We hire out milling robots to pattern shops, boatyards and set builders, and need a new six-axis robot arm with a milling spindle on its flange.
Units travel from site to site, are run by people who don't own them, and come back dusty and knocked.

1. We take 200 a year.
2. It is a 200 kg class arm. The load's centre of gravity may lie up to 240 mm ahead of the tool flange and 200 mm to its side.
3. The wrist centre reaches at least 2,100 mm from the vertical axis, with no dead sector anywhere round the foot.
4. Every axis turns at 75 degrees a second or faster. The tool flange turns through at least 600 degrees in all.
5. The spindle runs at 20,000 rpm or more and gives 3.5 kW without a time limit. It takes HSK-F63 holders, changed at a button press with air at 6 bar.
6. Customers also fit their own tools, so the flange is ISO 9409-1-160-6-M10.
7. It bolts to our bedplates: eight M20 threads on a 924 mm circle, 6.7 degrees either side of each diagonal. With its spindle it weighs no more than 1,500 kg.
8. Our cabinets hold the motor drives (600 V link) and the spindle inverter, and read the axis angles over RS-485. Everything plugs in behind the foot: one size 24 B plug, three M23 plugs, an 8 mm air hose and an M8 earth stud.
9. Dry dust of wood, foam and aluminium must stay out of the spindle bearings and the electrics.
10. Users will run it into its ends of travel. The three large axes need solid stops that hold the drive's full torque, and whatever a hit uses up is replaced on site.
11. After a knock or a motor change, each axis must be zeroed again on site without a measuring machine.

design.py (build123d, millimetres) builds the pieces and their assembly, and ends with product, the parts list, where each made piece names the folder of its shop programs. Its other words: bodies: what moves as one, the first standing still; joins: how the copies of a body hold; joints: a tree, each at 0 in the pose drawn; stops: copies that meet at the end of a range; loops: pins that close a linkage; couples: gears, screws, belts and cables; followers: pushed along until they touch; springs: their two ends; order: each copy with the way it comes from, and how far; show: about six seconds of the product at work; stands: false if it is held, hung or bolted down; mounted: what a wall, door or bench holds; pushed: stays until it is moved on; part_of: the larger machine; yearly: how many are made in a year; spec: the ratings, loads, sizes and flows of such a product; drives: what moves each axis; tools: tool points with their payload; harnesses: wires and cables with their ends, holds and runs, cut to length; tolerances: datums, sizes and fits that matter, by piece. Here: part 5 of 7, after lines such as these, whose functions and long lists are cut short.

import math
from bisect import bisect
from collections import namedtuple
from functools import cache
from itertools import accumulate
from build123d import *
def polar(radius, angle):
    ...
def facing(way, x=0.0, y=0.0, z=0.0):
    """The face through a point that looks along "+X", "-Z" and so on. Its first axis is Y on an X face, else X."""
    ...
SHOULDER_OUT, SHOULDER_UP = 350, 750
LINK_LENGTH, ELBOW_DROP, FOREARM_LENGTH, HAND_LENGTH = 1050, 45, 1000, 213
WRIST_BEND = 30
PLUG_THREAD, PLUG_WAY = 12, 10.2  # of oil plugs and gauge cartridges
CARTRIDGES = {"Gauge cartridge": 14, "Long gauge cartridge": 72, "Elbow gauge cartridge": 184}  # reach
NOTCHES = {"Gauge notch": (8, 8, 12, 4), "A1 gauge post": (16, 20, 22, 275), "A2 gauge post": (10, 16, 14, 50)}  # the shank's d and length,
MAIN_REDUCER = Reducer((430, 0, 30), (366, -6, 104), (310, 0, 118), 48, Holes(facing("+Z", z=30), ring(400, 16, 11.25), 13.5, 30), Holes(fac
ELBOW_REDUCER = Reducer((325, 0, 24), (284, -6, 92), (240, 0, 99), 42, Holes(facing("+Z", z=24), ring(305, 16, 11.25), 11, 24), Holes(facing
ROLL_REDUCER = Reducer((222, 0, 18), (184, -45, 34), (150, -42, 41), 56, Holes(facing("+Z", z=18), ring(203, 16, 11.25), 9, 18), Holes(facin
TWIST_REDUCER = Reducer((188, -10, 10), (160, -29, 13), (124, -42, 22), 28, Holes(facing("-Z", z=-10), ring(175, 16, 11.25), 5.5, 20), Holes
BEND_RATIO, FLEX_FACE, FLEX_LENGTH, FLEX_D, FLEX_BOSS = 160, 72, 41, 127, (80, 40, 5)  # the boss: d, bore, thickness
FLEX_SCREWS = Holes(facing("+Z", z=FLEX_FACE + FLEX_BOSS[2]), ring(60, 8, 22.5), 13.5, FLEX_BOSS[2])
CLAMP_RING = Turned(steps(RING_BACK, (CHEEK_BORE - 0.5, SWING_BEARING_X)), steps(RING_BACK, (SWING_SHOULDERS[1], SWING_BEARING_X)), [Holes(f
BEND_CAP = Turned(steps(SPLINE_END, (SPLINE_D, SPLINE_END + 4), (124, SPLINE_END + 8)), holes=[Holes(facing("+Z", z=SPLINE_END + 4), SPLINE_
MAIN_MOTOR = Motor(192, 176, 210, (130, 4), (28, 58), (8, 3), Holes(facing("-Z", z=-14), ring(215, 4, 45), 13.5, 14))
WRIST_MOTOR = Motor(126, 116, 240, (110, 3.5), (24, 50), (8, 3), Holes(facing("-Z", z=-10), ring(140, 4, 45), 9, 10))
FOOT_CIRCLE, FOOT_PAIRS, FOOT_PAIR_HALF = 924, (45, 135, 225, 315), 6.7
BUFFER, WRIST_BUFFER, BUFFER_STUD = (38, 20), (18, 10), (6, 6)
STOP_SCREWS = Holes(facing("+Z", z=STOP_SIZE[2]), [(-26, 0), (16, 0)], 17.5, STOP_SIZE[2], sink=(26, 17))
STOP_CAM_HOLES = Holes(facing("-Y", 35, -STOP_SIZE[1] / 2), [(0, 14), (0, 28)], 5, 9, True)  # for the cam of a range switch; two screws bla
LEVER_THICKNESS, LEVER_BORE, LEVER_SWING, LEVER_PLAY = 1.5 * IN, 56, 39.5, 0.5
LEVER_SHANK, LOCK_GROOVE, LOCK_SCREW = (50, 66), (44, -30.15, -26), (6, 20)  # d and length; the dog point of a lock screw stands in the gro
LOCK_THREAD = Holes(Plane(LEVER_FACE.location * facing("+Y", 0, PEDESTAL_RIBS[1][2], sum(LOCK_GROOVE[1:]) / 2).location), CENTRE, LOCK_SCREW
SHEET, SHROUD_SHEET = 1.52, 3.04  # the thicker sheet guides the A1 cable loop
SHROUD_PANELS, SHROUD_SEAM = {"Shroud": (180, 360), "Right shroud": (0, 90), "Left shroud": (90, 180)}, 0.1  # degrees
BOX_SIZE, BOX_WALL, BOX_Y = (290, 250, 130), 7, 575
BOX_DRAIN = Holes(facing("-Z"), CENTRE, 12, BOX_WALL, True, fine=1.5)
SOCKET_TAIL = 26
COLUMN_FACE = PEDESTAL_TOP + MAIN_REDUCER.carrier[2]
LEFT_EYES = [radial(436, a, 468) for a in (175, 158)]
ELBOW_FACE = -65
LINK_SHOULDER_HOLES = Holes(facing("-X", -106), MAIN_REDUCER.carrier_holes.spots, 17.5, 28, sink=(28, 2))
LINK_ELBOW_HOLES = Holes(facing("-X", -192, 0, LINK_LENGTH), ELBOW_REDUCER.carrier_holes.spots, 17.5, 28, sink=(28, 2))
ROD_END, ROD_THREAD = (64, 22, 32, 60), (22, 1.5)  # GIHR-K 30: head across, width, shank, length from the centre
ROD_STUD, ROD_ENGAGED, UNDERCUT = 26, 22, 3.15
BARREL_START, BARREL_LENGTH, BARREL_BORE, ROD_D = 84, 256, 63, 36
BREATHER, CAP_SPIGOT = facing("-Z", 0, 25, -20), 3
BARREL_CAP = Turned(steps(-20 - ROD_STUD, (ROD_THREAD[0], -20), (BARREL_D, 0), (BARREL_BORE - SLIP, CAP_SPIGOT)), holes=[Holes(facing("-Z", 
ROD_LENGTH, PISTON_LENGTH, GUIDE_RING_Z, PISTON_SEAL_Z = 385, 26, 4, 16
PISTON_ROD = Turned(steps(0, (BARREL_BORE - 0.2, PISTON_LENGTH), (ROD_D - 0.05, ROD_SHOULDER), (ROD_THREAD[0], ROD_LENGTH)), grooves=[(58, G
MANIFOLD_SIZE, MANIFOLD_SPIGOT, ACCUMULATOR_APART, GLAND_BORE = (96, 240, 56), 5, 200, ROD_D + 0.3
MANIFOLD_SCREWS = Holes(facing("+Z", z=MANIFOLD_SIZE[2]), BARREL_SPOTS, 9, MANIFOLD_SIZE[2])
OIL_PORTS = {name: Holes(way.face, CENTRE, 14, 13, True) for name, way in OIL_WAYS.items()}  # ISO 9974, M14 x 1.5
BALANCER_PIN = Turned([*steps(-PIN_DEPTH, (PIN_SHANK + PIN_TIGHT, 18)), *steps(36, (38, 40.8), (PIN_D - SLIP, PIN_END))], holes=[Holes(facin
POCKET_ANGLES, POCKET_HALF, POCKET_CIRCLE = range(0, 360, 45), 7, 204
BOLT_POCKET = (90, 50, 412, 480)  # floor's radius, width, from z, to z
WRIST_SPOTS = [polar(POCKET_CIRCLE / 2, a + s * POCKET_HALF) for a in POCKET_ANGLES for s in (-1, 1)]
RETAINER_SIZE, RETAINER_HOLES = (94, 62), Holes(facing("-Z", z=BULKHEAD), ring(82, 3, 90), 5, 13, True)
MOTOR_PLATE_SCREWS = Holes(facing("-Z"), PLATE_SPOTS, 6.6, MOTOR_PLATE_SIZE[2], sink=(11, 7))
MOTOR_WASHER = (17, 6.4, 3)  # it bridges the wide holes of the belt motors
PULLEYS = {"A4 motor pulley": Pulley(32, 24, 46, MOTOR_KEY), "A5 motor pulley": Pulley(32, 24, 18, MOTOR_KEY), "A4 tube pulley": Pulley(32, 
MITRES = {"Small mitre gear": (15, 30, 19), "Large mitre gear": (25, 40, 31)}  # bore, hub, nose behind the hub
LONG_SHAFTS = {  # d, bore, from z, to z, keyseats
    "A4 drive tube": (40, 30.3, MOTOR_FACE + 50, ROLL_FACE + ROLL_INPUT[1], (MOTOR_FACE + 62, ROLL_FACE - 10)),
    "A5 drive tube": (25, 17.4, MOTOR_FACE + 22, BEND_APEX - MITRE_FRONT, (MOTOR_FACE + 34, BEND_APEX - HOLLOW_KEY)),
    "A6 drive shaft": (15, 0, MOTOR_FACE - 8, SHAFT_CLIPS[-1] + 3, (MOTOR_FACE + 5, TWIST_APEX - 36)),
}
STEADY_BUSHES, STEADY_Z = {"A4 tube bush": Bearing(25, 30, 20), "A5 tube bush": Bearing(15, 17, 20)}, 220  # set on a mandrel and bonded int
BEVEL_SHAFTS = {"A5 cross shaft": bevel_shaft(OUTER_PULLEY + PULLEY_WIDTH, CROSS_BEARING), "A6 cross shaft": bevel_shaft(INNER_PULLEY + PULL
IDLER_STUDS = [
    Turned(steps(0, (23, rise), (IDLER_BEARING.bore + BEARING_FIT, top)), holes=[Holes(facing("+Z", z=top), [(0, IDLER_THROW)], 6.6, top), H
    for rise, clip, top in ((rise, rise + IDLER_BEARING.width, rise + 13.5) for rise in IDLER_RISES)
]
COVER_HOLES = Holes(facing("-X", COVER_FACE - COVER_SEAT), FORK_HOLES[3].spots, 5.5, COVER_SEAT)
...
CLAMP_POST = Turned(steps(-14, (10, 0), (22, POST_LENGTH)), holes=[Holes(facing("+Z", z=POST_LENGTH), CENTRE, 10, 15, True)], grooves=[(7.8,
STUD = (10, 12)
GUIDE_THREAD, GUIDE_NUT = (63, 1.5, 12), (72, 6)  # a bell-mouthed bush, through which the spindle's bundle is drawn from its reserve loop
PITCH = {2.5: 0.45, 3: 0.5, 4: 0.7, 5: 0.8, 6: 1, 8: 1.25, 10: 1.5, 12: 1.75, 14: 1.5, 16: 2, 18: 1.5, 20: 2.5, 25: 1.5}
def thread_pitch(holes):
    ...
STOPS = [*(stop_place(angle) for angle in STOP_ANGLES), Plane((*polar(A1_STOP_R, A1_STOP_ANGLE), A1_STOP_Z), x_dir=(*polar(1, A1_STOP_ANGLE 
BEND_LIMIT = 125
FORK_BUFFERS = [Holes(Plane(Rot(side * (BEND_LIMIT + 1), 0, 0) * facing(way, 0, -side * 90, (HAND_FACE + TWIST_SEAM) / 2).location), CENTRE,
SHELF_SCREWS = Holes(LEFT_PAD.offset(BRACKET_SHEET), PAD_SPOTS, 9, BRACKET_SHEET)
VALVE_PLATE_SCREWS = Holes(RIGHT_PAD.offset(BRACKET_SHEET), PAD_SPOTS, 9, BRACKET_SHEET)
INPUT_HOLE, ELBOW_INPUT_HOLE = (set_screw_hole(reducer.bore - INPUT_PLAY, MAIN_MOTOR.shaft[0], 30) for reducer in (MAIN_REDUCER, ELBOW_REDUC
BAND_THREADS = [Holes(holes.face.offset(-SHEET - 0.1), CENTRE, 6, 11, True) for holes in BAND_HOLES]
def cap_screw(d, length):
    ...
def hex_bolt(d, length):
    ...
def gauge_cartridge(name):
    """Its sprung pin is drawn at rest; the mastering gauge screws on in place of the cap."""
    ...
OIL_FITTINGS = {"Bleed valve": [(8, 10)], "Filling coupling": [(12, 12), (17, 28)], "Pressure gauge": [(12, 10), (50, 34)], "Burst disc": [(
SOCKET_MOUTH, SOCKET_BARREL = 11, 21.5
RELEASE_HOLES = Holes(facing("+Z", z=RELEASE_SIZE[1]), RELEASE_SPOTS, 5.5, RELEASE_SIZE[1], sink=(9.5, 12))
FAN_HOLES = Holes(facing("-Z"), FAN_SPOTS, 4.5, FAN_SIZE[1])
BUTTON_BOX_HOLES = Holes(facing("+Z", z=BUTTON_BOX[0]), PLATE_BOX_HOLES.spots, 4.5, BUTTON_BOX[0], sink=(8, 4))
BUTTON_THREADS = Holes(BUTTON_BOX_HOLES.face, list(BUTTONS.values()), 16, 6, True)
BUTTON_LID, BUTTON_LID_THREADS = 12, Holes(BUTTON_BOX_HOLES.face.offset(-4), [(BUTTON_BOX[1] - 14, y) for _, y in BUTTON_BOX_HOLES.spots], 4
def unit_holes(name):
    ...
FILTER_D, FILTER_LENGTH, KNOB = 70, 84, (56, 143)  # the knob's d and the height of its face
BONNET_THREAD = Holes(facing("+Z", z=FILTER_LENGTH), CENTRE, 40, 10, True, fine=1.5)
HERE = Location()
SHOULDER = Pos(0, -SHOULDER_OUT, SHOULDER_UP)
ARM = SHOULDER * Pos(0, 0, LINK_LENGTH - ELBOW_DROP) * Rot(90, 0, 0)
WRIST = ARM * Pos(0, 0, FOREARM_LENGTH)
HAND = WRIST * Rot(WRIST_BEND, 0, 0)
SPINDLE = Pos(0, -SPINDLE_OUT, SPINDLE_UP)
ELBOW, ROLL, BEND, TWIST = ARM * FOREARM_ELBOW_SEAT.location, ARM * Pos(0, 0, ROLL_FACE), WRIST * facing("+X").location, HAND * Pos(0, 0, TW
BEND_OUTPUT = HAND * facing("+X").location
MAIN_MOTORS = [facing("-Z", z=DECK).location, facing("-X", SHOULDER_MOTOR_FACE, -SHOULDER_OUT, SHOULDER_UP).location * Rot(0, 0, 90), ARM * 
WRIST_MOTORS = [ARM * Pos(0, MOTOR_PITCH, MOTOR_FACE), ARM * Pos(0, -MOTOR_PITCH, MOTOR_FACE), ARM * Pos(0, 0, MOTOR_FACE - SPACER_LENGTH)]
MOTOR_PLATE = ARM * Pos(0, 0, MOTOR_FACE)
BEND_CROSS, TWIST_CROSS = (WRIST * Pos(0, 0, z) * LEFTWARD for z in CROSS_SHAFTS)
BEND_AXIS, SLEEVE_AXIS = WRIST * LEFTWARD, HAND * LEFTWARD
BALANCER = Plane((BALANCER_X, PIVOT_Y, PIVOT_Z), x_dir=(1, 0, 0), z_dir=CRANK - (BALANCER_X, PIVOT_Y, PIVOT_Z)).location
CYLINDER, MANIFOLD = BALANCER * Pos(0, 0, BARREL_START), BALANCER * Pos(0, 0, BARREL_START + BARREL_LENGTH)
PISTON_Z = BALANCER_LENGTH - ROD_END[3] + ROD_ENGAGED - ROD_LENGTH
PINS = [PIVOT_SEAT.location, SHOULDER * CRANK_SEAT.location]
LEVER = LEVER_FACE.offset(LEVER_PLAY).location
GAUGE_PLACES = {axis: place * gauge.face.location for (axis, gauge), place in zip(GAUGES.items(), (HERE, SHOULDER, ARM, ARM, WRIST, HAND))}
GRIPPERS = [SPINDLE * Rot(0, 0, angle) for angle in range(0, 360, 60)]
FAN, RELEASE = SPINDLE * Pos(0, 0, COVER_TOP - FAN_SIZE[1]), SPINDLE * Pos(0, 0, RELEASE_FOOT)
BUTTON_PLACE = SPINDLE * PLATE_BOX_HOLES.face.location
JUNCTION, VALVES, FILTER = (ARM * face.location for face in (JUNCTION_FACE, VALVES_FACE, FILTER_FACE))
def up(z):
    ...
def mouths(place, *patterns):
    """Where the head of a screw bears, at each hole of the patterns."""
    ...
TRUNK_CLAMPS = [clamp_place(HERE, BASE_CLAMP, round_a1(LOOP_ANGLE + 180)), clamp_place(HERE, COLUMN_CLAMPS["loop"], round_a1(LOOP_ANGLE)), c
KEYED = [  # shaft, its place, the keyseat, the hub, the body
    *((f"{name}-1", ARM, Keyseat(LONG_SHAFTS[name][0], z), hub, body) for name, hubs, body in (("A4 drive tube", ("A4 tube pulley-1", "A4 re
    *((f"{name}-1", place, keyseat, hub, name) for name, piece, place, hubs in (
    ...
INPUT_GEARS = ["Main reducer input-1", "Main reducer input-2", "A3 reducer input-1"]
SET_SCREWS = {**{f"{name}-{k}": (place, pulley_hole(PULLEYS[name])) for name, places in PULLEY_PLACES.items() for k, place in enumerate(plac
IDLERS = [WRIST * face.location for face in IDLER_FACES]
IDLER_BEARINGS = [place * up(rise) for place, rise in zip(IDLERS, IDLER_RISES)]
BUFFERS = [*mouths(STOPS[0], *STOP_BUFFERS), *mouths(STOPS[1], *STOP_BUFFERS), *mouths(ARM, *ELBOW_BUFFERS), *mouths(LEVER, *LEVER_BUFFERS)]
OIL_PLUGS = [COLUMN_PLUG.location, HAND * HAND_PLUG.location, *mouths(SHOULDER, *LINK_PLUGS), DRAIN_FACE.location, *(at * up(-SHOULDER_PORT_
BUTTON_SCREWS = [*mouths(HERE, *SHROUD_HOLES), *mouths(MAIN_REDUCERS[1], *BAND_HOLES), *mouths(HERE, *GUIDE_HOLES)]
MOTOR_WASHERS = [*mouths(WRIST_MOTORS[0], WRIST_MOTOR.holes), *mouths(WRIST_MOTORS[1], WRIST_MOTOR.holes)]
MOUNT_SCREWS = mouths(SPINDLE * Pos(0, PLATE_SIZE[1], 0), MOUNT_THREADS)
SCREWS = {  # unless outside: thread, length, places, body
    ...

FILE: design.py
    "Stop screw": (16, 55, [at for place in STOPS for at in mouths(place, STOP_SCREWS)], "column"),
    "Blanking screw": (5, 8, mouths(STOPS[0], STOP_CAM_HOLES), "column"),
    "Rear pin screw": (12, 160, mouths(PINS[0] * up(3), *BALANCER_PIN.holes), "column"),

    "Front pin screw": (12, 160, mouths(PINS[1] * up(3), *BALANCER_PIN.holes), "link"),
    "A2 carrier screw": (16, 50, mouths(SHOULDER, LINK_SHOULDER_HOLES), "link"),
    "A3 carrier screw": (16, 50, mouths(SHOULDER, LINK_ELBOW_HOLES), "link"),
    "Barrel cap screw": (8, 35, mouths(CYLINDER, BARREL_CAP.holes[0]), "balancer"),
    "Manifold screw": (8, 70, mouths(MANIFOLD, MANIFOLD_SCREWS), "balancer"),
    "A3 case screw": (10, 40, mouths(ELBOW, ELBOW_REDUCER.case_holes), "forearm"),
    "A3 motor screw": (12, 35, mouths(MAIN_MOTORS[2], MAIN_MOTOR.holes), "forearm"),
    "Wrist screw": (10, 40, [ARM * facing("-Z", x, y, BOLT_POCKET[3]).location for x, y in WRIST_SPOTS], "forearm"),
    "A4 case screw": (8, 35, mouths(ROLL, ROLL_REDUCER.case_holes), "forearm"),
    "Motor plate screw": (6, 20, mouths(MOTOR_PLATE, MOTOR_PLATE_SCREWS), "forearm"),
    "Retainer screw": (5, 12, mouths(ARM * up(-SHEET), RETAINER_HOLES), "forearm"),
    "Wrist motor screw": (6, 25, [place * up(MOTOR_WASHER[2]) for place in MOTOR_WASHERS], "forearm"),
    "A6 motor screw": (8, 85, mouths(WRIST_MOTORS[2], WRIST_MOTOR.holes), "forearm"),
    "Bracket screw": (8, 16, mouths(ARM, SHELF_SCREWS), "forearm"),
    "Valve plate screw": (8, 16, mouths(ARM, VALVE_PLATE_SCREWS), "forearm"),
    "Junction box screw": (5, 10, mouths(JUNCTION, unit_holes("junction")), "forearm"),
    "Unit screw": (5, 10, [*mouths(VALVES, unit_holes("valves")), *mouths(FILTER, unit_holes("filter"))], "forearm"),
    "A4 carrier screw": (10, 90, mouths(ROLL, ROLL_REDUCER.carrier_holes), "fork"),
    "A5 case screw": (6, 45, mouths(BEND, *BEND_CAP.holes), "fork"),
    "Clamp ring screw": (5, 16, mouths(BEND, *CLAMP_RING.holes), "fork"),
    "Trunnion screw": (6, 20, mouths(BEND_AXIS, *TRUNNION.holes), "fork"),
    "Long idler screw": (6, 60, mouths(IDLERS[0], IDLER_STUDS[0].holes[0]), "fork"),
    "Short idler screw": (6, 35, mouths(IDLERS[1], IDLER_STUDS[1].holes[0]), "fork"),
    "Cover screw": (5, 25, mouths(WRIST, COVER_HOLES), "fork"),
    "A5 carrier screw": (12, 45, mouths(BEND_OUTPUT, FLEX_SCREWS), "hand"),
    "Drum screw": (5, 10, mouths(HAND, DRUM_THREADS), "hand"),
    "A6 case screw": (5, 30, mouths(TWIST, TWIST_REDUCER.case_holes), "tool"),
    "Holder screw": (5, 40, mouths(HAND, HOLDER_SCREWS), "hand"),
    "A6 carrier screw": (8, 90, mouths(TWIST, TWIST_REDUCER.carrier_holes), "hand"),
    "Flange screw": (10, 25, mouths(HAND, ADAPTER_DISC.holes[0])[: len(FLANGE_SPOTS)], "tool"),
    "Disc screw": (8, 25, mouths(HAND, ADAPTER_DISC.holes[1]), "tool"),
    "Wedge screw": (8, 20, mouths(SPINDLE, PLATE_WEDGE_HOLES), "tool"),
    "Spindle screw": (8, 25, MOUNT_SCREWS[:4], "tool"),
    "Spindle bolt": (8, 25, MOUNT_SCREWS[4:], "tool"),
    "Socket flange screw": (2.5, 8, [at for face in SOCKET_FACES for at in mouths(SPINDLE * face.location, SOCKET_FLANGE)], "tool"),
    "Air block screw": (2.5, 8, mouths(SPINDLE * AIR_FACE.location, AIR_FLANGE), "tool"),
    "Nose screw": (5, 20, mouths(SPINDLE, NOSE.holes[0]), "tool"),
    "Nose cap screw": (4, 16, mouths(SPINDLE, NOSE_CAP.holes[0]), "tool"),
    "Shield screw": (5, 20, mouths(SPINDLE, REAR_SHIELD.holes[0]), "tool"),
    "Release screw": (5, 50, mouths(RELEASE, RELEASE_HOLES), "tool"),
    "Fan screw": (4, 30, mouths(FAN, FAN_HOLES), "tool"),
    "Button box screw": (4, 40, mouths(BUTTON_PLACE, BUTTON_BOX_HOLES), "tool"),
    "Button lid screw": (4, 16, mouths(BUTTON_PLACE, BUTTON_LID_THREADS), "tool"),
}
HEX_BOLTS = ("Long idler screw", "Short idler screw", "Spindle bolt")


def copies(piece, places):
    return [place * piece for place in places]


def screws(name):
    d, length, places, _ = SCREWS[name]
    return copies((hex_bolt if name in HEX_BOLTS else cap_screw)(d, length), places)


def cartridges(name):
    return copies(gauge_cartridge(name), [GAUGE_PLACES[axis] for axis, gauge in GAUGES.items() if gauge.cartridge == name])


# ======== The lists for the shop
RED, BLACK = "#d2191e paint", "#1c1c1e paint"
IRON, CAST_ALLOY, ALLOY, C45, CRMO, GEAR_STEEL = "ductile iron", "aluminium A356", "aluminium 6061-T6", "steel C45", "alloy steel 42CrMo4", "case-hardening steel 16MnCr5"
MADE = [
    (IRON, RED, ["Base", "Column", "Link arm"]),
    (CAST_ALLOY, RED, ["Forearm", "Wrist housing", "Fork", "Belt cover", "Swing body"]),  # the foundry treats them to T6 before machining; their routes leave that out
    (CAST_ALLOY, BLACK, ["Connector box"]),
    ("steel DC01", BLACK, [*SHROUD_PANELS, "Shoulder band", "Loop guide", "Box lid"]),
    ("steel DC01", "blackened steel", ["Bearing retainer"]),
    ("mild steel S235", "zinc steel", ["Conduit bracket", "Valve plate"]),
    (ALLOY, RED, ["Motor plate", "Motor spacer", "A6 housing", "A5 cap", "Gauge holder"]),
    (ALLOY, "aluminium", ["Adapter disc", "Adapter wedge", "Adapter plate", "Spindle lid"]),
    ("aluminium 6063-T6", "aluminium", ["Spindle body"]),
    ("aluminium 6063-T6", "#9c1428 paint", ["Rear cover"]),
    (C45, RED, ["Stop block", "Gear sleeve"]),
    (C45, BLACK, ["Barrel", "Barrel cap"]),
    (IRON, BLACK, ["Manifold"]),
    (C45, "chrome", ["Piston rod"]),
    (C45, "blackened steel", [*PULLEYS, *NOTCHES, "Idler", "Bearing cup", "Balancing ring", "Coupling", "Long idler stud", "Short idler stud", "Clamp post", "Trunnion", "A5 hub", "Clamp ring", "Output flange", "Spindle nose", "Nose cap", "Rear shield"]),
    (C45, "steel", [*LONG_SHAFTS, "A5 input shaft", "Inner spacer", "Outer spacer", "Switching ring"]),
    (CRMO, "steel", [*BEVEL_SHAFTS, "A6 sleeve", "Balancer pin", "Spindle shaft", "Drawbar"]),
    (CRMO, "blackened steel", ["Stop lever", "Lever pin"]),
    (GEAR_STEEL, "steel", list(MITRES)),
    ("FR4", "green plastic", ["Resolver board"]),
]


def point(place, *local):
    return [round(v, 4) for v in (place * Pos(*local) if local else place).position]


def way(place, *local):
    return [round(v, 6) for v in (place * Pos(*(local or (0, 0, 1)))).position - place.position]


def tapped(*patterns):
    return [{"male": False, "d": holes.d, "pitch": thread_pitch(holes), "from": point(at), "to": point(at, 0, 0, -holes.depth)} for holes in patterns if holes.tapped for at in mouths(HERE, holes)]


def thread(male, d, start, end, pitch=None):
    return [{"male": male, "d": d, "pitch": pitch or PITCH[d], "from": [0, 0, start], "to": [0, 0, end]}]


def bought(name, finish="steel", grams=None, threads=None, **more):
    return {"bought": name, "finish": finish, **({"grams": grams} if grams else {}), **({"threads": threads} if threads else {}), **more}


def reducer_pieces(prefix, name, reducer, grams, finish=RED, holes=()):
    return {f"{prefix} reducer case": bought(name, finish, grams[0], tapped(reducer.case_holes, *holes)), f"{prefix} reducer carrier": bought(name, "steel", grams[1], tapped(reducer.carrier_holes)), f"{prefix} reducer input": bought(name, "steel", grams[2])}


def motor_pieces(prefix, name, grams):
    return {f"{prefix} motor {part}": bought(name, finish, mass) for part, finish, mass in zip(("stator", "rotor", "brake", "resolver"), (BLACK, "steel", "blackened steel", "copper"), grams)}


CHUCK, SPINDLE_MOTOR, RELEASE_UNIT = "collet chuck HSK-F63 ER32 with 16 mm collet", "frameless induction motor 380 V 4.4 kW S1 7.5 kW S6 24000 rpm with thermal switch", "three-stage tool release air cylinder 70 x 9, 6.4 kN at 0.6 MPa, spring return, with a separate way for cleaning air"
CLAMPING_SET = "HSK-F63 clamping set: six segments, their garter spring and their cone"
STATION = "prewired control station 24 V: mushroom stop button with two break contacts, and a push button"
PIECES = {
    **{name: {"folder": name.lower().replace(" ", "_"), "material": material, "finish": finish} for material, finish, names in MADE for name in names},
    **reducer_pieces("Main", "cycloidal reducer 7000 N m, 201:1, with main bearings, seal and input gear", MAIN_REDUCER, (33000, 60000, 1100), holes=BAND_THREADS),
    **reducer_pieces("A3", "cycloidal reducer 4900 N m, 201:1, with main bearings, seal and input gear", ELBOW_REDUCER, (18000, 33000, 1600)),
    **reducer_pieces("A4", "hollow-shaft cycloidal reducer 1300 N m, 161:1, with main bearings and seals", ROLL_REDUCER, (6200, 9000, 550)),
    **{f"A5 reducer {part}": bought("strain wave reducer, component set of size 50, 160:1, 1090 N m mean and 1530 N m peak: circular spline, flexspline and wave generator", finish, grams) for part, finish, grams in (("case", RED, 1650), ("carrier", "steel", 350), ("input", "steel", 1200))},
    **reducer_pieces("A6", "cycloidal reducer 780 N m and 1960 N m peak, 80:1 at its case, with main bearings and seals", TWIST_REDUCER, (3900, 5100, 130)),
    **motor_pieces("Main", "AC servomotor 600 V 5 kW 3000 rpm, 30 N m and 14 A at stall, with 24 V brake and resolver", (15500, 5500, 2300, 400)),
    **motor_pieces("Wrist", "AC servomotor 600 V 2.3 kW 3000 rpm, 11 N m and 7.5 A at stall, with 24 V brake and resolver", (8000, 3000, 1000, 250)),
    **{f"{prefix} bearing {part}": bought(name) for prefix, name in (("Tube", "sealed ball bearing 6008-2RS C3"), ("Gear", "sealed ball bearing 6002-2RS C3"), ("Sleeve", "sealed ball bearing 6005-2RS C3"), ("Cross", "sealed ball bearing 6302-2RS C3"), ("Pulley", "sealed ball bearing 6906-2RS C3"), ("Idler", "sealed double-row ball bearing 3804-2RS C3"), ("Tip", "sealed double-row ball bearing 3802-2RS C3"), ("Hand", "sealed ball bearing 6013-2RS"), ("Swing", "sealed crossed-roller bearing 80 x 120 x 16"), ("Front", "hybrid ceramic spindle bearing 7010"), ("Rear", "hybrid ceramic spindle bearing 7007")) for part in ("inner", "outer")},
    **{name: bought(f"{'ISO4017' if name in HEX_BOLTS else 'ISO4762'} M{d}x{length}", RED if name in ("A3 case screw", "Wrist screw", "A4 case screw", "A5 case screw", "A6 case screw", "Cover screw", "Drum screw") else "blackened steel" if body != "tool" or name.startswith("Nose") else "zinc steel") for name, (d, length, _, body) in SCREWS.items()},  # class 12.9 on reducers and counterbalance, else 10.9; all threads get thread-locker, which is not listed
    "Set screw": bought("ISO4026 M5x8", "blackened steel"),
    "Cap plug": bought("ISO4026 M4x4", "blackened steel"),
    "Lock screw": bought("set screw with dog point DIN 915, M6 by 20", "blackened steel", threads=thread(True, LOCK_SCREW[0], 4, LOCK_SCREW[1])),
    "Button screw": bought("ISO7380 M6x10", "zinc steel"),
    "Floor bolt": bought("ISO4017 M20x35", "blackened steel", hosted=True),
    "Floor washer": bought("heavy washer 21 x 54 x 5", "zinc steel"),
    "Tie rod": bought("ROD M5x150", "zinc steel"),
    "Tie rod nut": bought("ISO4032 M5", "zinc steel"),
    "Guide bush": bought("bell-mouthed hose guide M63 x 1.5, bore 46", "black plastic", 45, thread(True, GUIDE_THREAD[0], 0, -GUIDE_THREAD[2], GUIDE_THREAD[1])),
    "Guide bush nut": bought("gland lock nut M63 x 1.5", "black plastic", 10, thread(False, GUIDE_THREAD[0], 0, GUIDE_NUT[1], GUIDE_THREAD[1])),
    "Clamp nut": bought("ISO4035 M10", "zinc steel"),
    "Pin washer": bought("washer ISO 7093 for M12", "zinc steel"),
    "Flange dowel": bought("ISO2338 10x24"),
    "Dowel": bought("ISO2338 8x20"),
    "Stop dowel": bought("hardened dowel pin ISO 8734 16 x 40"),
    "Motor washer": bought("heavy washer DIN 7349 6.4 x 17 x 3", "zinc steel"),
    "Small shim": bought("shim rings 15 x 20, 0.5 in all"),
    "Large shim": bought("shim rings 25 x 31, 0.5 in all"),
    "Key": bought("parallel key DIN 6885 A 5 x 5 x 16"),
    "Circlip": bought("two-turn spiral retaining ring without lugs for a 32 bore, 2.4 x 1.2", "blackened steel"),
    "Large circlip": bought("circlip DIN 472 42 x 1.75", "blackened steel"),
    "Shaft circlip": bought("circlip DIN 471 15 x 1", "blackened steel"),
    "Stud circlip": bought("two-turn spiral retaining ring without lugs for a 20 shaft, 2.2 x 1.2", "blackened steel"),
    "Large needle bearing": bought("sealed drawn-cup needle bearing HK2520-2RS", grams=38),
    "Small needle bearing": bought("drawn-cup needle bearing HK1512", grams=11),
    **{name: bought(f"dry-running polymer bush {bush.bore} x {bush.outside} x {bush.width}, 5 m/s and 8 in short runs", "black plastic", material="PEEK") for name, bush in STEADY_BUSHES.items()},
    "Motor belt": bought("toothed belt HTD 520-8M-20", "black rubber", material="rubber CR"),
    "A5 belt": bought("toothed belt HTD 624-8M-20", "black rubber", material="rubber CR"),
    "A6 belt": bought("toothed belt HTD 496-8M-20", "black rubber", material="rubber CR"),
    "A3 shaft seal": bought("radial shaft seal 42 x 62 x 8", "black rubber", material="rubber NBR"),
    "Piston seal": bought("piston seal ring 63 x 58.2", "black rubber", material="rubber NBR"),
    "Barrel seal": bought("O-ring 63 x 2", "black rubber", material="rubber NBR"),
    "Guide ring": bought("piston guide tape 5.6 x 2.5", "black plastic", material="PTFE"),
    "Rod seal": bought("rod seal 36 x 44 x 6", "black rubber", material="rubber NBR"),
    "Rod guide ring": bought("rod guide tape 9.5 x 2.5", "black plastic", material="PTFE"),
    "Rod wiper": bought("press-in rod wiper 36 x 44 x 5", "black rubber", material="rubber NBR"),
    "Cap seal": bought("O-ring 7 x 1.5", "black rubber", material="rubber NBR"),
    "Wire sleeve": bought("PTFE sleeve 14 x 12 x 22", "white plastic", material="PTFE"),
    "Belt room cap": bought("sealing end cap 47 x 7", RED, 22),
    "Gear room cap": bought("sealing end cap 62 x 8", RED, 40),
    "Lifting eye": bought("eye bolt DIN 580 M16", "zinc steel", threads=thread(True, 16, 0, -27)),
    **{name: bought(f"polyurethane stop buffer {d} x {height} with M6 stud", "black rubber", grams, thread(True, BUFFER_STUD[0], 0, -BUFFER_STUD[1])) for name, (d, height), grams in (("Buffer", BUFFER, 40), ("Wrist buffer", WRIST_BUFFER, 6))},
    **{name: bought(f"mastering gauge cartridge M12 with cap, pin {reach} long", RED, threads=thread(True, PLUG_THREAD, 0, -8)) for name, reach in CARTRIDGES.items()},
    **{name: bought(f"{kind}, M14 x 1.5", "blackened steel", grams, thread(True, OIL_PORTS[name].d, 0, -10)) for name, kind, grams in (("Bleed valve", "hydraulic bleed valve 400 bar", 25), ("Filling coupling", "test and filling coupling with check valve and cap, 400 bar", 60), ("Pressure gauge", "liquid-filled pressure gauge 50, 0 to 250 bar", 150), ("Burst disc", "burst disc plug 230 bar", 30))},
    "Oil plug": bought("magnetic screw plug M12 with sealing ring", RED, threads=thread(True, 12, 0, -12)),
    "Rod end": bought("hydraulic rod end GIHR-K 30, M22 x 1.5, with locking screws", BLACK, threads=thread(False, ROD_THREAD[0], ROD_END[3], ROD_END[3] - ROD_ENGAGED - 1, ROD_THREAD[1])),
    "Accumulator": bought("diaphragm accumulator 0.75 l, 250 bar, charged with nitrogen to 90 bar", BLACK, 3200, thread(True, 18, 0, -12)),
    "Motor socket": bought("heavy-duty bulkhead socket 24 B with six modules of 6 contacts, 830 V 16 A", "grey paint", 380),
    "Earth stud": bought("earthing stud M8 with its nuts and toothed washers", "brass", 30, thread(True, 8, 0, -8)),
    "Panel socket": bought("M23 bulkhead socket", "nickel", 70, thread(True, 25, 0, -SOCKET_TAIL)),
    "Port grommet": bought("split multi-cable transit IP65 for a 76 hole, with a sealing hole for each of 15 cables", "black rubber", material="rubber NBR"),
    "Lid seal": bought("endless round cord 4 x 938", "black rubber", material="rubber NBR"),
    "Box drain": bought("breather drain M12 x 1.5, IP66", "nickel", 12, thread(True, BOX_DRAIN.d, 0, -BOX_WALL, BOX_DRAIN.fine)),
    "Air inlet": bought("push-in bulkhead union for 8 mm hose", "nickel", 30, thread(True, 16, 0, -SOCKET_TAIL)),
    "Spindle stator": bought(SPINDLE_MOTOR, "copper", 4600),
    "Spindle rotor": bought(SPINDLE_MOTOR, "steel", 1800),
    "Front ring nut": bought("balanced precision lock nut M45 x 1.5", threads=thread(False, 45, 0, 10, 1.5)),
    "Rear ring nut": bought("balanced precision lock nut M30 x 1.5", threads=thread(False, 30, 0, 7, 1.5)),
    "Wave spring": bought("bearing preload wave spring 62, 4 free, 2 fitted, 300 N", grams=8),
    "Disc springs": bought("stack of disc springs DIN 2093 A 22.5 x 11.2 x 1.25, 64 packs of three, 272 free, 259 fitted, 3.3 kN", "blackened steel", 560),  # 0.41 of their cone height and 650 MPa fitted; 0.61, 1,020 MPa and 4.8 kN with the tool released
    "Gripper": bought(CLAMPING_SET),
    "Garter spring": bought(CLAMPING_SET, grams=1),  # 15 inside when free, so that it is stretched by half and presses
    "Clamping cone": bought(CLAMPING_SET, threads=thread(False, 10, CONE_TOP, CONE_TOP - CONE_THREAD)),
    "Sensor": bought("inductive sensor M5 x 0.5, 24 V PNP, 0.8 range, 5 kHz, with lead", "nickel", 4, thread(True, SENSOR_SIZE[0], 0, SENSOR_SIZE[2], SENSOR_SIZE[1])),
    "Sensor nut": bought("lock nut M5 x 0.5", "nickel", threads=thread(False, SENSOR_SIZE[0], 0, 2.5, SENSOR_SIZE[1])),
    "Release cylinder": bought(RELEASE_UNIT, "aluminium", 480),
    "Release piston": bought(RELEASE_UNIT, "steel", 200),
    "Fan": bought("dust-tight axial fan 92 x 25, 24 V 8 W, IP68", "black plastic", 110),
    "Tool holder": bought(CHUCK, "steel", threads=thread(True, 40, -74, -56, 1.5)),
    "Collet": bought(CHUCK),
    "Collet nut": bought(CHUCK, "blackened steel", threads=thread(False, 40, -58, -77, 1.5)),
    "Cutter": bought("carbide end mill 16, three flutes"),
    "Spindle socket": bought("angled M23 flange socket", "nickel", 90, [{"male": True, "d": 20, "pitch": 1, "from": [0, SOCKET_MOUTH, PLUG_OUT], "to": [0, SOCKET_MOUTH + 8, PLUG_OUT]}]),
    "Power plug": bought("M23 power plug", "nickel", 100, thread(False, 20, 0, 10, 1)),
    "Signal plug": bought("M23 signal plug", "nickel", 80, thread(False, 20, 0, 10, 1)),
    "Air block": bought("three-way push-in air connector with flange and hose tails", "nickel", 80),
    "Breather": bought("sintered vent M5", "nickel", 6, thread(True, 5, 0, -5)),
    "Seal air elbow": bought("banjo push-in fitting M5 for 4 mm hose", "nickel", 8, thread(True, 5, 0, -5)),
    "Button box": bought(STATION, "dark grey plastic", 90, tapped(BUTTON_THREADS, BUTTON_LID_THREADS)),
    "Stop button": bought(STATION, "red plastic", 25, thread(True, 16, 0, -24)),
    "Release button": bought(STATION, "#14a07a plastic", 12, thread(True, 16, 0, -24)),
    "Junction box": bought("passive distribution box with three M23, two M12 and two M8 sockets, 630 V 24 A", "grey paint", 650),
    "Valve block": bought("manifold with three solenoid valves, 24 V 2 W", "grey paint", 780),
    "Air filter": bought("air filter and regulator G3/8 with gauge, 6 bar", "dark grey plastic", 520, tapped(BONNET_THREAD)),
    "Regulator head": bought("air filter and regulator G3/8 with gauge, 6 bar", "#c9c3b4 plastic", 160, thread(True, BONNET_THREAD.d, FILTER_LENGTH, FILTER_LENGTH - BONNET_THREAD.depth, BONNET_THREAD.fine)),
    **{f"{name} clamp": bought(f"conduit clamp {clamp.bore} with M10 stud", "black plastic", 2 * clamp.bore, thread(True, STUD[0], 0, -STUD[1])) for name, clamp in (("Trunk", TRUNK_CLAMP), ("Large", LARGE_CLAMP), ("Medium", MEDIUM_CLAMP), ("Top", TOP_CLAMP), ("Small", SMALL_CLAMP), ("Guide", GUIDE_CLAMP), ("Root", ROOT_CLAMP), ("Crown", CROWN_CLAMP))},
}

for piece_name, input_hole in (("Main reducer input", INPUT_HOLE), ("A3 reducer input", ELBOW_INPUT_HOLE)):
    PIECES[piece_name]["threads"] = tapped(input_hole)
for piece_name, turned in (("Clamp post", CLAMP_POST), ("Barrel cap", BARREL_CAP), ("Piston rod", PISTON_ROD), ("Drawbar", DRAWBAR)):
    PIECES[piece_name]["threads"] = [row for d, pitch, start, end in turned.threads for row in thread(True, d, start, end, pitch)]


def each(name, *numbers):
    """Copies by their numbers; all of a set of screws."""
    return [f"{name}-{k}" for k in numbers or range(1, len(SCREWS[name][2]) + 1)]


def first(*names):
    return [f"{name}-1" for name in names]


def motor_case(kind, *numbers):
    return [f"{kind} motor {part}-{k}" for k in numbers for part in ("stator", "brake", "resolver")]


def whole_motor(kind, k):
    return [*motor_case(kind, k), f"{kind} motor rotor-{k}"]


def whole_reducer(prefix, k=1):
    return [f"{prefix} reducer {part}-{k}" for part in ("case", "carrier", "input")]


def whole_bearing(prefix, k=1):
    return [f"{prefix} bearing inner-{k}", f"{prefix} bearing outer-{k}"]


# Belts run, and the release piston, drawbar and cone slide 6.5 to 9 at a tool change; each is listed with the body that carries it
BODIES = {
    "base": ["Base-1"],
    "column": [*first("Column", "Shoulder band", "Loop guide", "Long gauge cartridge", "A2 gauge post", "Balancer pin", "Pin washer", "Medium clamp"), *each("Main reducer case", 1, 2), *motor_case("Main", 1, 2), *each("Button screw", *range(8, 14)), *each("Oil plug", 1, 6, 7), *each("Stop block", 1, 2, 3), *each("Stop dowel", 1, 2, 3), *each("Buffer", 1, 2), *each("Lifting eye", 1, 2, 3, 4), *each("Trunk clamp", 2, 3), *each("Large clamp", 1, 2)],
    "stop lever": ["Stop lever-1", *each("Buffer", 5, 6)],
    "link": [*first("Link arm", "A3 reducer carrier", "Gauge cartridge", "Gauge notch"), *each("Oil plug", 3, 4), "Main reducer carrier-2", "Balancer pin-2", "Pin washer-2", "Medium clamp-2", "Large clamp-3", "Guide clamp-1"],
    "balancer": [*first("Barrel", "Barrel cap", "Manifold", "Rod seal", "Rod guide ring", "Rod wiper", "Barrel seal", "Breather", "Rod end", *OIL_FITTINGS), *each("Accumulator", 1, 2)],
    "balancer rod": [*first("Piston rod", "Piston seal", "Guide ring"), "Rod end-2"],
    "forearm": [*first("Forearm", "A3 reducer case", "A3 shaft seal", "Motor plate", "Motor spacer", "Tube bearing outer", "Bearing retainer", "Elbow gauge cartridge", "Wrist housing", "A4 reducer case", "Conduit bracket", "Valve plate", "Junction box", "Valve block", "Air filter", "Regulator head", "Guide bush", "Guide bush nut", "Root clamp"), *each("Clamp nut", 1, 2, 3), *motor_case("Main", 3), *motor_case("Wrist", 1, 2, 3), *each("Motor belt", 1, 2), *each("Buffer", 3, 4), *each("Oil plug", 8, 9), *each("Dowel", 1, 2), *each("Belt room cap", 1, 2), *each("Motor washer", *range(1, 9)), "Long gauge cartridge-2", "Large clamp-4", "Medium clamp-3", *first("Top clamp", "Small clamp")],
    "fork": [*first("Fork", "A4 reducer carrier", "Bearing cup", "Belt cover", "Gear room cap", "Trunnion", "Hand bearing inner", "Gear sleeve", "Clamp ring", "Swing bearing outer", "A5 reducer case", "A5 cap", "A5 belt", "A6 belt", "Tip bearing outer", "Pulley bearing outer", "Long idler stud", "Short idler stud"), *(copy for name in ("Idler bearing inner", "Stud circlip", "Gear bearing outer", "Cross bearing outer", "Large circlip", "Sleeve bearing outer", "Wrist buffer") for copy in each(name, 1, 2)), *each("Oil plug", 10, 11), "Long gauge cartridge-3", "Gauge notch-2"],
    "hand": [*first("Swing body", "A5 reducer carrier", "A5 hub", "Hand bearing outer", "Swing bearing inner", "A6 housing", "A6 reducer carrier", "Gauge holder"), "Oil plug-2", "Gauge cartridge-2", "Gauge notch-3", "Circlip-3", *each("Gear bearing outer", 3, 4, 5)],
    "tool": [*first("Output flange", "A6 reducer case", "Flange dowel", "Adapter disc", "Adapter wedge", "Adapter plate", "Spindle body", "Rear cover", "Spindle lid", "Spindle nose", "Nose cap", "Rear shield", "Spindle stator", "Outer spacer", "Wave spring", "Release cylinder", "Release piston", "Fan", "Power plug", "Signal plug", "Air block", "Seal air elbow", "Cap seal", "Wire sleeve", "Button box", "Stop button", "Release button", "Crown clamp", "Clamp post"), "Root clamp-2", *each("Tie rod", 1, 2, 3, 4), *each("Tie rod nut", 1, 2, 3, 4), *each("Spindle socket", 1, 2), *each("Cap plug", 1, 2), *each("Sensor", 1, 2, 3), *each("Sensor nut", 1, 2, 3), *each("Dowel", *range(3, 9)), *each("Front bearing outer", 1, 2), *each("Rear bearing outer", 1, 2)],
    "spindle": [*first("Spindle shaft", "Spindle rotor", "Inner spacer", "Front ring nut", "Rear ring nut", "Drawbar", "Switching ring", "Disc springs", "Garter spring", "Clamping cone", "Tool holder", "Collet", "Collet nut", "Cutter"), *each("Gripper", *range(1, 7)), *each("Balancing ring", 1, 2), *each("Front bearing inner", 1, 2), *each("Rear bearing inner", 1, 2)],
    "A1 rotor": ["Main motor rotor-1", "Main reducer input-1"],
    "A2 rotor": ["Main motor rotor-2", "Main reducer input-2"],
    "A3 rotor": ["Main motor rotor-3", "A3 reducer input-1"],
    "A4 rotor": ["Wrist motor rotor-1", "A4 motor pulley-1"],
    "A5 rotor": ["Wrist motor rotor-2", "A5 motor pulley-1"],
    "A4 tube": first("A4 drive tube", "Tube bearing inner", "Large needle bearing", "A4 tube bush"),
    "A5 tube": [*first("A5 drive tube", "Small needle bearing", "A5 tube bush", "Large shim"), "Sleeve bearing inner-2"],
    "A6 shaft": [*first("A6 drive shaft", "Tip bearing inner", "Small shim"), *each("Shaft circlip", 1, 2, 3), "Wrist motor rotor-3"],
    "A5 cross shaft": [*first("A5 cross shaft", "Gear bearing inner", "Cross bearing inner"), "Small shim-2"],
    "A6 cross shaft": ["A6 cross shaft-1", "Gear bearing inner-2", "Cross bearing inner-2", "Small shim-3"],
    "A6 input shaft": ["A6 input shaft-1", *each("Gear bearing inner", 3, 4), "Small shim-4"],
    "A5 input shaft": ["A5 input shaft-1", "Gear bearing inner-5", *each("Shaft circlip", 4, 5, 6, 7)],
    "A6 sleeve": [*first("A6 sleeve", "Sleeve bearing inner", "Pulley bearing inner"), *each("Small needle bearing", 2, 3), "Large shim-2"],
    **{name: [f"Idler-{k}", f"Idler bearing outer-{k}", f"Circlip-{k}"] for k, name in enumerate(("A5 idler", "A6 idler"), 1)},
}
for screw_name, (*_, body_name) in SCREWS.items():
    BODIES[body_name] += each(screw_name)
for key_number, (*_, hub_name, body_name) in enumerate(KEYED, 1):
    BODIES[body_name] += [f"Key-{key_number}", hub_name]
for members in BODIES.values():
    members += [f"Set screw-{k}" for k, hub in enumerate(SET_SCREWS, 1) if hub in members]

PRESSED = {  # a piece, and what is pressed into or onto it
    "Base-1": ["A1 gauge post-1"],
    "Column-1": ["Balancer pin-1", "A2 gauge post-1", *each("Stop dowel", 1, 2, 3)],
    "Link arm-1": ["Balancer pin-2", "Gauge notch-1"],
    "Manifold-1": ["Rod wiper-1"],
    "Forearm-1": [*first("A3 shaft seal", "Tube bearing outer"), *each("Dowel", 1, 2), *each("Belt room cap", 1, 2)],
    "Wrist motor rotor-1": ["A4 motor pulley-1"],
    "Wrist motor rotor-2": ["A5 motor pulley-1"],
    "Wrist motor rotor-3": ["Coupling-1"],
    "A4 drive tube-1": first("Tube bearing inner", "Large needle bearing"),
    "A5 drive tube-1": ["Small needle bearing-1", "Sleeve bearing inner-2"],
    "A6 drive shaft-1": ["Tip bearing inner-1"],
    "A4 reducer carrier-1": ["Bearing cup-1"],
    "Bearing cup-1": ["Sleeve bearing outer-2"],
    "Long idler stud-1": ["Idler bearing inner-1"],
    "Short idler stud-1": ["Idler bearing inner-2"],
    "Idler-1": ["Idler bearing outer-1"],
    "Idler-2": ["Idler bearing outer-2"],
    "A5 cross shaft-1": ["Gear bearing inner-1", "Cross bearing inner-1"],
    "A6 cross shaft-1": ["Gear bearing inner-2", "Cross bearing inner-2"],
    "A6 input shaft-1": each("Gear bearing inner", 3, 4),
    "A6 sleeve-1": [*first("Sleeve bearing inner", "Pulley bearing inner"), *each("Small needle bearing", 2, 3)],
    "Fork-1": [*each("Gear bearing outer", 1, 2), *each("Cross bearing outer", 1, 2), *first("Tip bearing outer", "Gear room cap"), "Gauge notch-2"],
    "Trunnion-1": first("Sleeve bearing outer", "Pulley bearing outer", "Hand bearing inner"),
    "Gear sleeve-1": ["Swing bearing outer-1"],
    "A5 hub-1": ["Swing bearing inner-1"],
    "A5 input shaft-1": ["Gear bearing inner-5"],
    "Swing body-1": ["Hand bearing outer-1", "Gear bearing outer-5", "Gauge notch-3"],
    "A6 housing-1": each("Gear bearing outer", 3, 4),
    "Output flange-1": ["Flange dowel-1"],
    "Adapter wedge-1": each("Dowel", 3, 4, 5, 6),
    "Spindle body-1": [*first("Spindle stator", "Wire sleeve"), *each("Dowel", 7, 8)],
    "Drawbar-1": ["Switching ring-1"],
    "Spindle shaft-1": ["Spindle rotor-1", "Tool holder-1", *each("Balancing ring", 1, 2), *each("Front bearing inner", 1, 2), *each("Rear bearing inner", 1, 2)],
}
CLIPPED = {"Fork-1": each("Large circlip", 1, 2), "A6 drive shaft-1": each("Shaft circlip", 1, 2, 3), "A5 input shaft-1": each("Shaft circlip", 4, 5, 6, 7), "Swing body-1": ["Circlip-3"], "Idler-1": ["Circlip-1"], "Idler-2": ["Circlip-2"], "Long idler stud-1": ["Stud circlip-1"], "Short idler stud-1": ["Stud circlip-2"]}
# Gear rooms hold oil (A1 to A3) or grease (the wrist), and their motor, reducer and cover faces get flange sealant; none of these is listed
JOINS = [
    *([piece, other, "press"] for piece, others in PRESSED.items() for other in others),
    *([shaft, other, "press"] for k, (shaft, _, _, hub, _) in enumerate(KEYED, 1) for other in (hub, f"Key-{k}") if other != "Coupling-1"),  # keyed hubs, those on the wrist motors too, are transition fits that a puller takes off, and the key carries the torque
    *([clip, piece, "snap"] for piece, clips in CLIPPED.items() for clip in clips),
    ["Port grommet-1", "Connector box-1", "snap"],
    *([f"{axis} tube bush-1", f"{axis} drive tube-1", "glue"] for axis in ("A4", "A5")),  # epoxy
    ["Collet-1", "Cutter-1", "clamp"],  # the nut draws the slit collet into its cone
]


def hinge(name, on, place, moves=None, axis=(0, 0, 1), limits=None):
    return {"name": name, "type": "hinge", "on": on, "moves": moves or name, "at": point(place), "axis": way(place, *axis), **({"range": limits} if limits else {})}


ACROSS = (1, 0, 0)
STROKE = [BARREL_START + CAP_SPIGOT - PISTON_Z, BARREL_START + BARREL_LENGTH - MANIFOLD_SPIGOT - PISTON_LENGTH - PISTON_Z]
JOINTS = [
    hinge("A1", "base", up(COLUMN_FACE - 50), "column", limits=[-185, 185]),
    hinge("A2", "column", SHOULDER, "link", ACROSS, [-56, 90]),
    hinge("A3", "link", ARM * Pos(ELBOW_FACE - 45, ELBOW_DROP, 0), "forearm", ACROSS, [-209, 65]),
    hinge("A4", "forearm", ROLL, "fork", limits=[-350, 350]),
    hinge("A5", "fork", WRIST, "hand", ACROSS, [-BEND_LIMIT - WRIST_BEND, BEND_LIMIT - WRIST_BEND]),
    hinge("A6", "hand", TWIST, "tool", limits=[TOOL_CLOCKING - TWIST_LIMIT, TOOL_CLOCKING + TWIST_LIMIT]),
    hinge("spindle", "tool", SPINDLE * up(BODY_FOOT)),
    hinge("stop lever", "base", LEVER, limits=[-LEVER_SWING, LEVER_SWING]),
    hinge("balancer", "column", BALANCER, axis=ACROSS),
    {"name": "balancer rod", "type": "slide", "on": "balancer", "moves": "balancer rod", "at": point(MANIFOLD), "axis": way(BALANCER), "range": STROKE},
    hinge("A1 rotor", "column", MAIN_MOTORS[0]),
    hinge("A2 rotor", "column", MAIN_MOTORS[1]),
    hinge("A3 rotor", "forearm", MAIN_MOTORS[2]),
    hinge("A4 tube", "forearm", ROLL),
    hinge("A4 rotor", "forearm", WRIST_MOTORS[0]),
    hinge("A5 input shaft", "fork", BEND_AXIS),
    hinge("A5 cross shaft", "fork", BEND_CROSS),
    hinge("A5 tube", "fork", ROLL),
    hinge("A5 rotor", "forearm", WRIST_MOTORS[1]),
    hinge("A6 input shaft", "hand", HAND),
    hinge("A6 sleeve", "hand", SLEEVE_AXIS),  # it runs in the fork's trunnion, and is counted from the hand, where its gear meshes
    hinge("A6 cross shaft", "fork", TWIST_CROSS),
    hinge("A6 shaft", "fork", ROLL),  # its motor stands on the forearm; it is counted from the fork
    hinge("A5 idler", "fork", IDLER_BEARINGS[0]),
    hinge("A6 idler", "fork", IDLER_BEARINGS[1]),
]


def geared(follows, drive, ratio, prefix, k=1, output="carrier"):
    return {"follows": follows, "drive": drive, "ratio": ratio, "between": [f"{prefix} reducer input-{k}", f"{prefix} reducer {output}-{k}"], "unit": True}


COUPLES = [  # the controller adds the turn of A4 to the A5 and A6 motors, and that of A5 to the A6 motor
    geared("A1 rotor", "A1", MAIN_REDUCER.ratio, "Main"),
    geared("A2 rotor", "A2", -MAIN_REDUCER.ratio, "Main", 2),
    geared("A3 rotor", "A3", ELBOW_REDUCER.ratio, "A3"),
    geared("A4 tube", "A4", -ROLL_REDUCER.ratio, "A4"),
    geared("A5 input shaft", "A5", BEND_RATIO, "A5"),
    geared("A6 input shaft", "A6", -TWIST_REDUCER.ratio, "A6", output="case"),
    {"follows": "A4 rotor", "drive": "A4 tube", "between": first("A4 motor pulley", "A4 tube pulley"), "belt": "Motor belt-1"},
    {"follows": "A5 cross shaft", "drive": "A5 input shaft", "between": each("Wrist pulley", 1, 3), "belt": "A5 belt-1"},
    {"follows": "A5 tube", "drive": "A5 cross shaft", "ratio": 1, "between": ["Large mitre gear-1", "Small mitre gear-2"]},
    {"follows": "A5 rotor", "drive": "A5 tube", "between": first("A5 motor pulley", "A5 tube pulley"), "belt": "Motor belt-2"},
    {"follows": "A6 sleeve", "drive": "A6 input shaft", "ratio": -1, "between": ["Large mitre gear-2", "Small mitre gear-4"]},
    {"follows": "A6 cross shaft", "drive": "A6 sleeve", "between": ["Wrist pulley-2", "Sleeve pulley-1"], "belt": "A6 belt-1"},
    {"follows": "A6 shaft", "drive": "A6 cross shaft", "ratio": 1, "between": each("Small mitre gear", 1, 3)},
    {"follows": "A5 idler", "drive": "A5 cross shaft", "between": ["Idler-1", "Wrist pulley-1"], "belt": "A5 belt-1"},
    {"follows": "A6 idler", "drive": "A6 cross shaft", "between": ["Idler-2", "Wrist pulley-2"], "belt": "A6 belt-1"},
]
DRIVES = [
    *({"joint": joint, "by": [f"{kind} motor stator-{k}", f"{kind} motor rotor-{k}"], "rated": rated, "peak": peak, "speed": speed, "brake": True, **more} for joint, kind, k, rated, peak, speed, more in (
        ("A1", "Main", 1, 5000, 13000, 86, {}),
        ("A2", "Main", 2, 5000, 13000, 84, {}),
        ("A3", "Main", 3, 4900, 12000, 84, {}),
        ("A4", "Wrist", 1, 1300, 2600, 100, {}),
        ("A5", "Wrist", 2, 1090, 1530, 110, {"with": "A4"}),
        ("A6", "Wrist", 3, 650, 1220, 184, {"with": "A4"}),  # and with A5
    )),
    {"joint": "spindle", "by": first("Spindle stator", "Spindle rotor"), "rated": 3.5, "peak": 6, "speed": 144000},  # 4.4 kW without end and 7.5 kW in short cuts, from 12,000 rpm up
]

ABOVE, BELOW, LEFT, RIGHT, FRONT, REAR = [0, 0, 1], [0, 0, -1], [-1, 0, 0], [1, 0, 0], [0, -1, 0], [0, 1, 0]
OUTWARD, INWARD = way(HAND), way(HAND, 0, 0, -1)
ALONG, AGAINST = way(BALANCER), way(BALANCER, 0, 0, -1)


def listed(what):
    return what if isinstance(what, list) else each(what) if what in SCREWS else [what if what[0] == "@" or what.rpartition("-")[2].isdigit() else f"{what}-1"]


def put(what, side=None, travel=None):
    """A step of the assembly: a piece, a copy, a list of copies, a group or a set of screws."""
    travel = travel or (SCREWS[what][1] + 4 if isinstance(what, str) and what in SCREWS else 40)
    return {"put": listed(what), **({"from": side, "travel": travel} if side else {})}


def led(what, *path):
    return {"put": listed(what), "path": list(path)}


def wound(what):
    return {"put": listed(what), "in_place": "wound"}


def group(name, *parts):
    return {"group": name, "steps": list(parts)}


def keys(shaft):
    """The step that puts both keys into a shaft."""
    numbers = [k for k, row in enumerate(KEYED, 1) if row[0] == f"{shaft}-1"]
    return put(each("Key", *numbers), way(KEYED[numbers[0] - 1][1], *ACROSS), 10)


def locked(hub, side, travel=None, clear=7):
    """The steps that put a pulley or coupling on its shaft, and its set screw in."""
    place, hole = SET_SCREWS[hub]
    return put(hub, side, travel), led(f"Set screw-{list(SET_SCREWS).index(hub) + 1}", way(place * hole.face.location, 0, 0, hole.depth + clear), [80 * v for v in side])


def idler(size, k):
    """The steps that fit a belt's idler."""
    wheel = group(f"{size} idler wheel", put(f"Idler-{k}"), put(whole_bearing("Idler", k), LEFT), put(f"Circlip-{k}", LEFT))
    return wheel, group(f"{size} idler", put(f"{size} idler stud"), put(f"@{size} idler wheel", LEFT), put(f"Stud circlip-{k}", LEFT)), put(f"@{size} idler", LEFT, 60), put(f"{size} idler screw", LEFT)


def set_in(name, places, *numbers, travel=16):
    """The steps that put copies in, each along its own axis."""
    return [put(f"{name}-{k}", way(places[k - 1]), travel) for k in numbers]


def clamps(name, places, *numbers):
    return set_in(f"{name} clamp", places, *numbers)


UNCLAMPED, FOLDED = ({f"Gripper-{k}": way(place, -fall, 0, 0) for k, place in enumerate(GRIPPERS, 1)} for fall in (GRIPPER_FALL, GRIPPER_FOLD))
ORDER = [
    group("column", put("Column"), put(whole_reducer("Main")[:2], BELOW, 160), put("A1 case screw", BELOW), *clamps("Trunk", TRUNK_CLAMPS, 2, 3), put("Stop dowel-3", BELOW), put("Stop block-3", BELOW), put(each("Stop screw", 5, 6), BELOW, 60), put("Loop guide", BELOW, 130), *set_in("Button screw", BUTTON_SCREWS, 10, 11, 12, 13)),
    group("stop lever", put("Stop lever"), *set_in("Buffer", BUFFERS, 5, 6), put("Lever pin", way(LEVER), 110)),
    group("foot", put("Base"), *clamps("Trunk", TRUNK_CLAMPS, 1), *set_in("Oil plug", OIL_PLUGS, 5), put("@stop lever", way(LEVER), 70), put("Lock screw", way(LOCK_THREAD.face.location)), put("A1 gauge post", ABOVE), put("@column", ABOVE, 150), put("A1 carrier screw", BELOW, 260)),
    put("@foot"),
    *(led(each(name, 2 * k + 1, 2 * k + 2), [0, 0, 40], [*polar(120, angle), 0]) for name in ("Floor washer", "Floor bolt") for k, angle in enumerate(FOOT_PAIRS)),
    *(group(f"A{k} motor", put(whole_motor("Main", k)), *locked(gear, way(place), 60)) for k, (gear, place) in enumerate(zip(INPUT_GEARS, MAIN_MOTORS), 1)),
    put("@A1 motor", ABOVE, 720),
    put("A1 motor screw", ABOVE),
    put(["Oil plug-1", "Long gauge cartridge-1", *each("Lifting eye", 1, 2)], ABOVE, 75),
    *(put(f"Lifting eye-{k}", way(face.location)) for k, face in enumerate(LEFT_EYES, 3)),
    put(whole_reducer("Main", 2)[:2], LEFT, 200),
    put("A2 case screw", LEFT),
    put("Shoulder band", LEFT, 140),
    *set_in("Button screw", BUTTON_SCREWS, 8, 9),
    put([*each("Stop dowel", 1, 2), "A2 gauge post-1"], LEFT),
    put(each("Stop block", 1, 2), LEFT, 130),
    put(each("Stop screw", 1, 2, 3, 4), LEFT, 60),
    put("Blanking screw", ABOVE),
    *set_in("Buffer", BUFFERS, 1, 2, travel=10),
    *(led(f"Oil plug-{k}", [16, 0, 0], [0, 0, SHOULDER_UP - OIL_PLUGS[k - 1].position.Z], [220, 0, 0]) for k in (6, 7)),
    put("@A2 motor", RIGHT, 360),
    put("A2 motor screw", RIGHT, 230),
    group("link", put("Link arm"), put(["Balancer pin-2", *each("Oil plug", 3, 4)], LEFT, 300), put("Gauge cartridge-1", LEFT), put("Gauge notch-1", RIGHT), led("Medium clamp-2", [16, 0, 0], [0, 50, -215], [-200, 0, 0])),
    put("@link", LEFT, 80),
    put("A2 carrier screw", LEFT),
    group("forearm", put("Forearm"), put("A3 shaft seal", LEFT), put(whole_reducer("A3")[:2], LEFT, 220), put("A3 case screw", LEFT), put("Elbow gauge cartridge", RIGHT, 190), *set_in("Buffer", BUFFERS, 3, 4), *set_in("Oil plug", OIL_PLUGS, 8, 9), put(each("Dowel", 1, 2), REAR)),
    put("@forearm", RIGHT, 120),
    put("A3 carrier screw", LEFT, 170),
    put("@A3 motor", RIGHT, 280),
    put("A3 motor screw", RIGHT),
    *(group(name, put(name), put(whole_bearing("Gear", k), RIGHT, 50), put(f"Small shim-{k + 1}", RIGHT), put(whole_bearing("Cross", k), LEFT, 70), keys(name)) for k, name in enumerate(("A5 cross shaft", "A6 cross shaft"), 1)),
    group("A6 shaft", put("A6 drive shaft"), put("Shaft circlip-1", FRONT, 100), put("Small shim-1", FRONT, 100), put("Key-6", RIGHT), put("Small mitre gear-1", FRONT, 100), put("Shaft circlip-2", FRONT, 80)),
    group("A5 tube", put("A5 drive tube"), put("A5 tube bush", FRONT, 545), put("Small needle bearing-1", FRONT), put(whole_bearing("Sleeve", 2), FRONT, 50), put("Large shim-1", FRONT), put("Key-4", RIGHT), put("Large mitre gear-1", FRONT)),
    group("A4 gear", put("A4 drive tube"), put("A4 tube bush", REAR, 505), put("Large needle bearing", REAR), put("Key-2", RIGHT), put(whole_reducer("A4"), FRONT, 90), put("Bearing cup", FRONT), put("Wrist housing", REAR, 980), put("A4 case screw", FRONT), led("Long gauge cartridge-2", [0, 73, 0], [-35, 0, 20])),
    group("sleeve", put("A6 sleeve"), put("Small needle bearing-2", RIGHT), put("Small needle bearing-3", LEFT), put(whole_bearing("Sleeve"), RIGHT, 50), put("Large shim-2", RIGHT), put("Key-15", way(SLEEVE_AXIS, *ACROSS), 10), put("Large mitre gear-2", RIGHT)),
    group("trunnion", put("Trunnion"), put(whole_bearing("Pulley"), RIGHT, 60), put("@sleeve", RIGHT, 90), put("Key-16", way(SLEEVE_AXIS, *ACROSS), 10)),
    group("A5 bearing", put("Gear sleeve"), put(whole_bearing("Swing"), LEFT), put("Clamp ring", LEFT), put("Clamp ring screw", LEFT), put("A5 hub", RIGHT, 70)),
    group("A6 pinion", put("A6 input shaft"), put(whole_bearing("Gear", 3), INWARD, 50), put("Small shim-4", INWARD), put(whole_bearing("Gear", 4), OUTWARD, 90), keys("A6 input shaft"), put("Small mitre gear-4", INWARD), put("A6 housing", OUTWARD, 130)),
    group("swing body", put("Swing body"), put(whole_bearing("Hand"), LEFT), put("Gauge notch-3", RIGHT), put("Drum screw", RIGHT), *set_in("Oil plug", OIL_PLUGS, 2)),
    group(
        "wrist",
        put("Fork"),
        put("@A6 cross shaft", LEFT, 110),
        led("Small mitre gear-3", [34, 0, 0], [0, 160, 0]),
        put("@A6 shaft", REAR, 170),
        put(whole_bearing("Tip"), FRONT),
        put("Shaft circlip-3", FRONT),
        led("Small mitre gear-2", [3, 0, 0], [0, 100, 0]),  # it is backed up through the sight hole while its shaft goes in
        put("@A5 cross shaft", LEFT, 110),
        put(each("Large circlip", 1, 2), LEFT, 60),
        put("Gauge notch-2", REAR),
        *set_in("Oil plug", OIL_PLUGS, 10, 11),
        *set_in("Wrist buffer", mouths(WRIST, *FORK_BUFFERS), 1, 2),
        put("@A5 tube", REAR, 1100),
        put("@A4 gear", REAR, 1080),
        put("A4 carrier screw", REAR, 260),
        put("Gear room cap", RIGHT),
        put("@swing body", OUTWARD, 220),
        put("@trunnion", LEFT, 110),
        put("Trunnion screw", LEFT),
        put("@A6 pinion", OUTWARD, 110),
        put(whole_reducer("A6"), OUTWARD, 60),
        put("A6 carrier screw", OUTWARD),
        put("Output flange", OUTWARD),
        *(led(f"A6 case screw-{k}", way(HAND, 0, 0, -31), way(HAND, 2 * x, -2 * y, 0)) for k, (x, y) in enumerate(TWIST_REDUCER.case_holes.spots, 1)),
        put("Flange dowel", OUTWARD),
        put("Gauge holder", LEFT),
        put("Holder screw", LEFT),
        put("Gauge cartridge-2", LEFT),
        put("Long gauge cartridge-3", RIGHT, 85),
        group("A5 input", put("A5 input shaft"), put("Shaft circlip-5", RIGHT, 105), put(whole_bearing("Gear", 5), RIGHT, 105), put("Shaft circlip-4", RIGHT, 95), put("Shaft circlip-7", RIGHT), put("Key-13", ABOVE)),
        put("@A5 input", RIGHT, 295),
        put("Circlip-3", RIGHT, 100),
        put("@A5 bearing", RIGHT, 105),
        put("A5 reducer carrier", RIGHT, 75),
        put("A5 carrier screw", RIGHT, 115),
        put("A5 reducer case", RIGHT),
        put("A5 reducer input", RIGHT),
        put("Shaft circlip-6", RIGHT),
        put("A5 cap", RIGHT),
        put("A5 case screw", RIGHT),
        *locked("Wrist pulley-2", LEFT, 60),
        put("A6 belt", LEFT, 60),
        *locked("Sleeve pulley-1", LEFT, 60),
        *idler("Short", 2),
        put("Key-14", ABOVE),
        *locked("Wrist pulley-1", LEFT),
        put("A5 belt", LEFT),
        *locked("Wrist pulley-3", LEFT),
        *idler("Long", 1),
        put("Belt cover", LEFT, 45),
        put("Cover screw", LEFT, 55),
    ),
    put("@wrist", FRONT, 850),
    *(led(each("Wrist screw", 2 * k + 1, 2 * k + 2), [0, 42, 0], way(ARM, *polar(50, angle), 0)) for k, angle in enumerate(POCKET_ANGLES)),
    put(whole_bearing("Tube"), REAR, 120),
    put("Bearing retainer", REAR, 100),
    put("Retainer screw", REAR, 80),
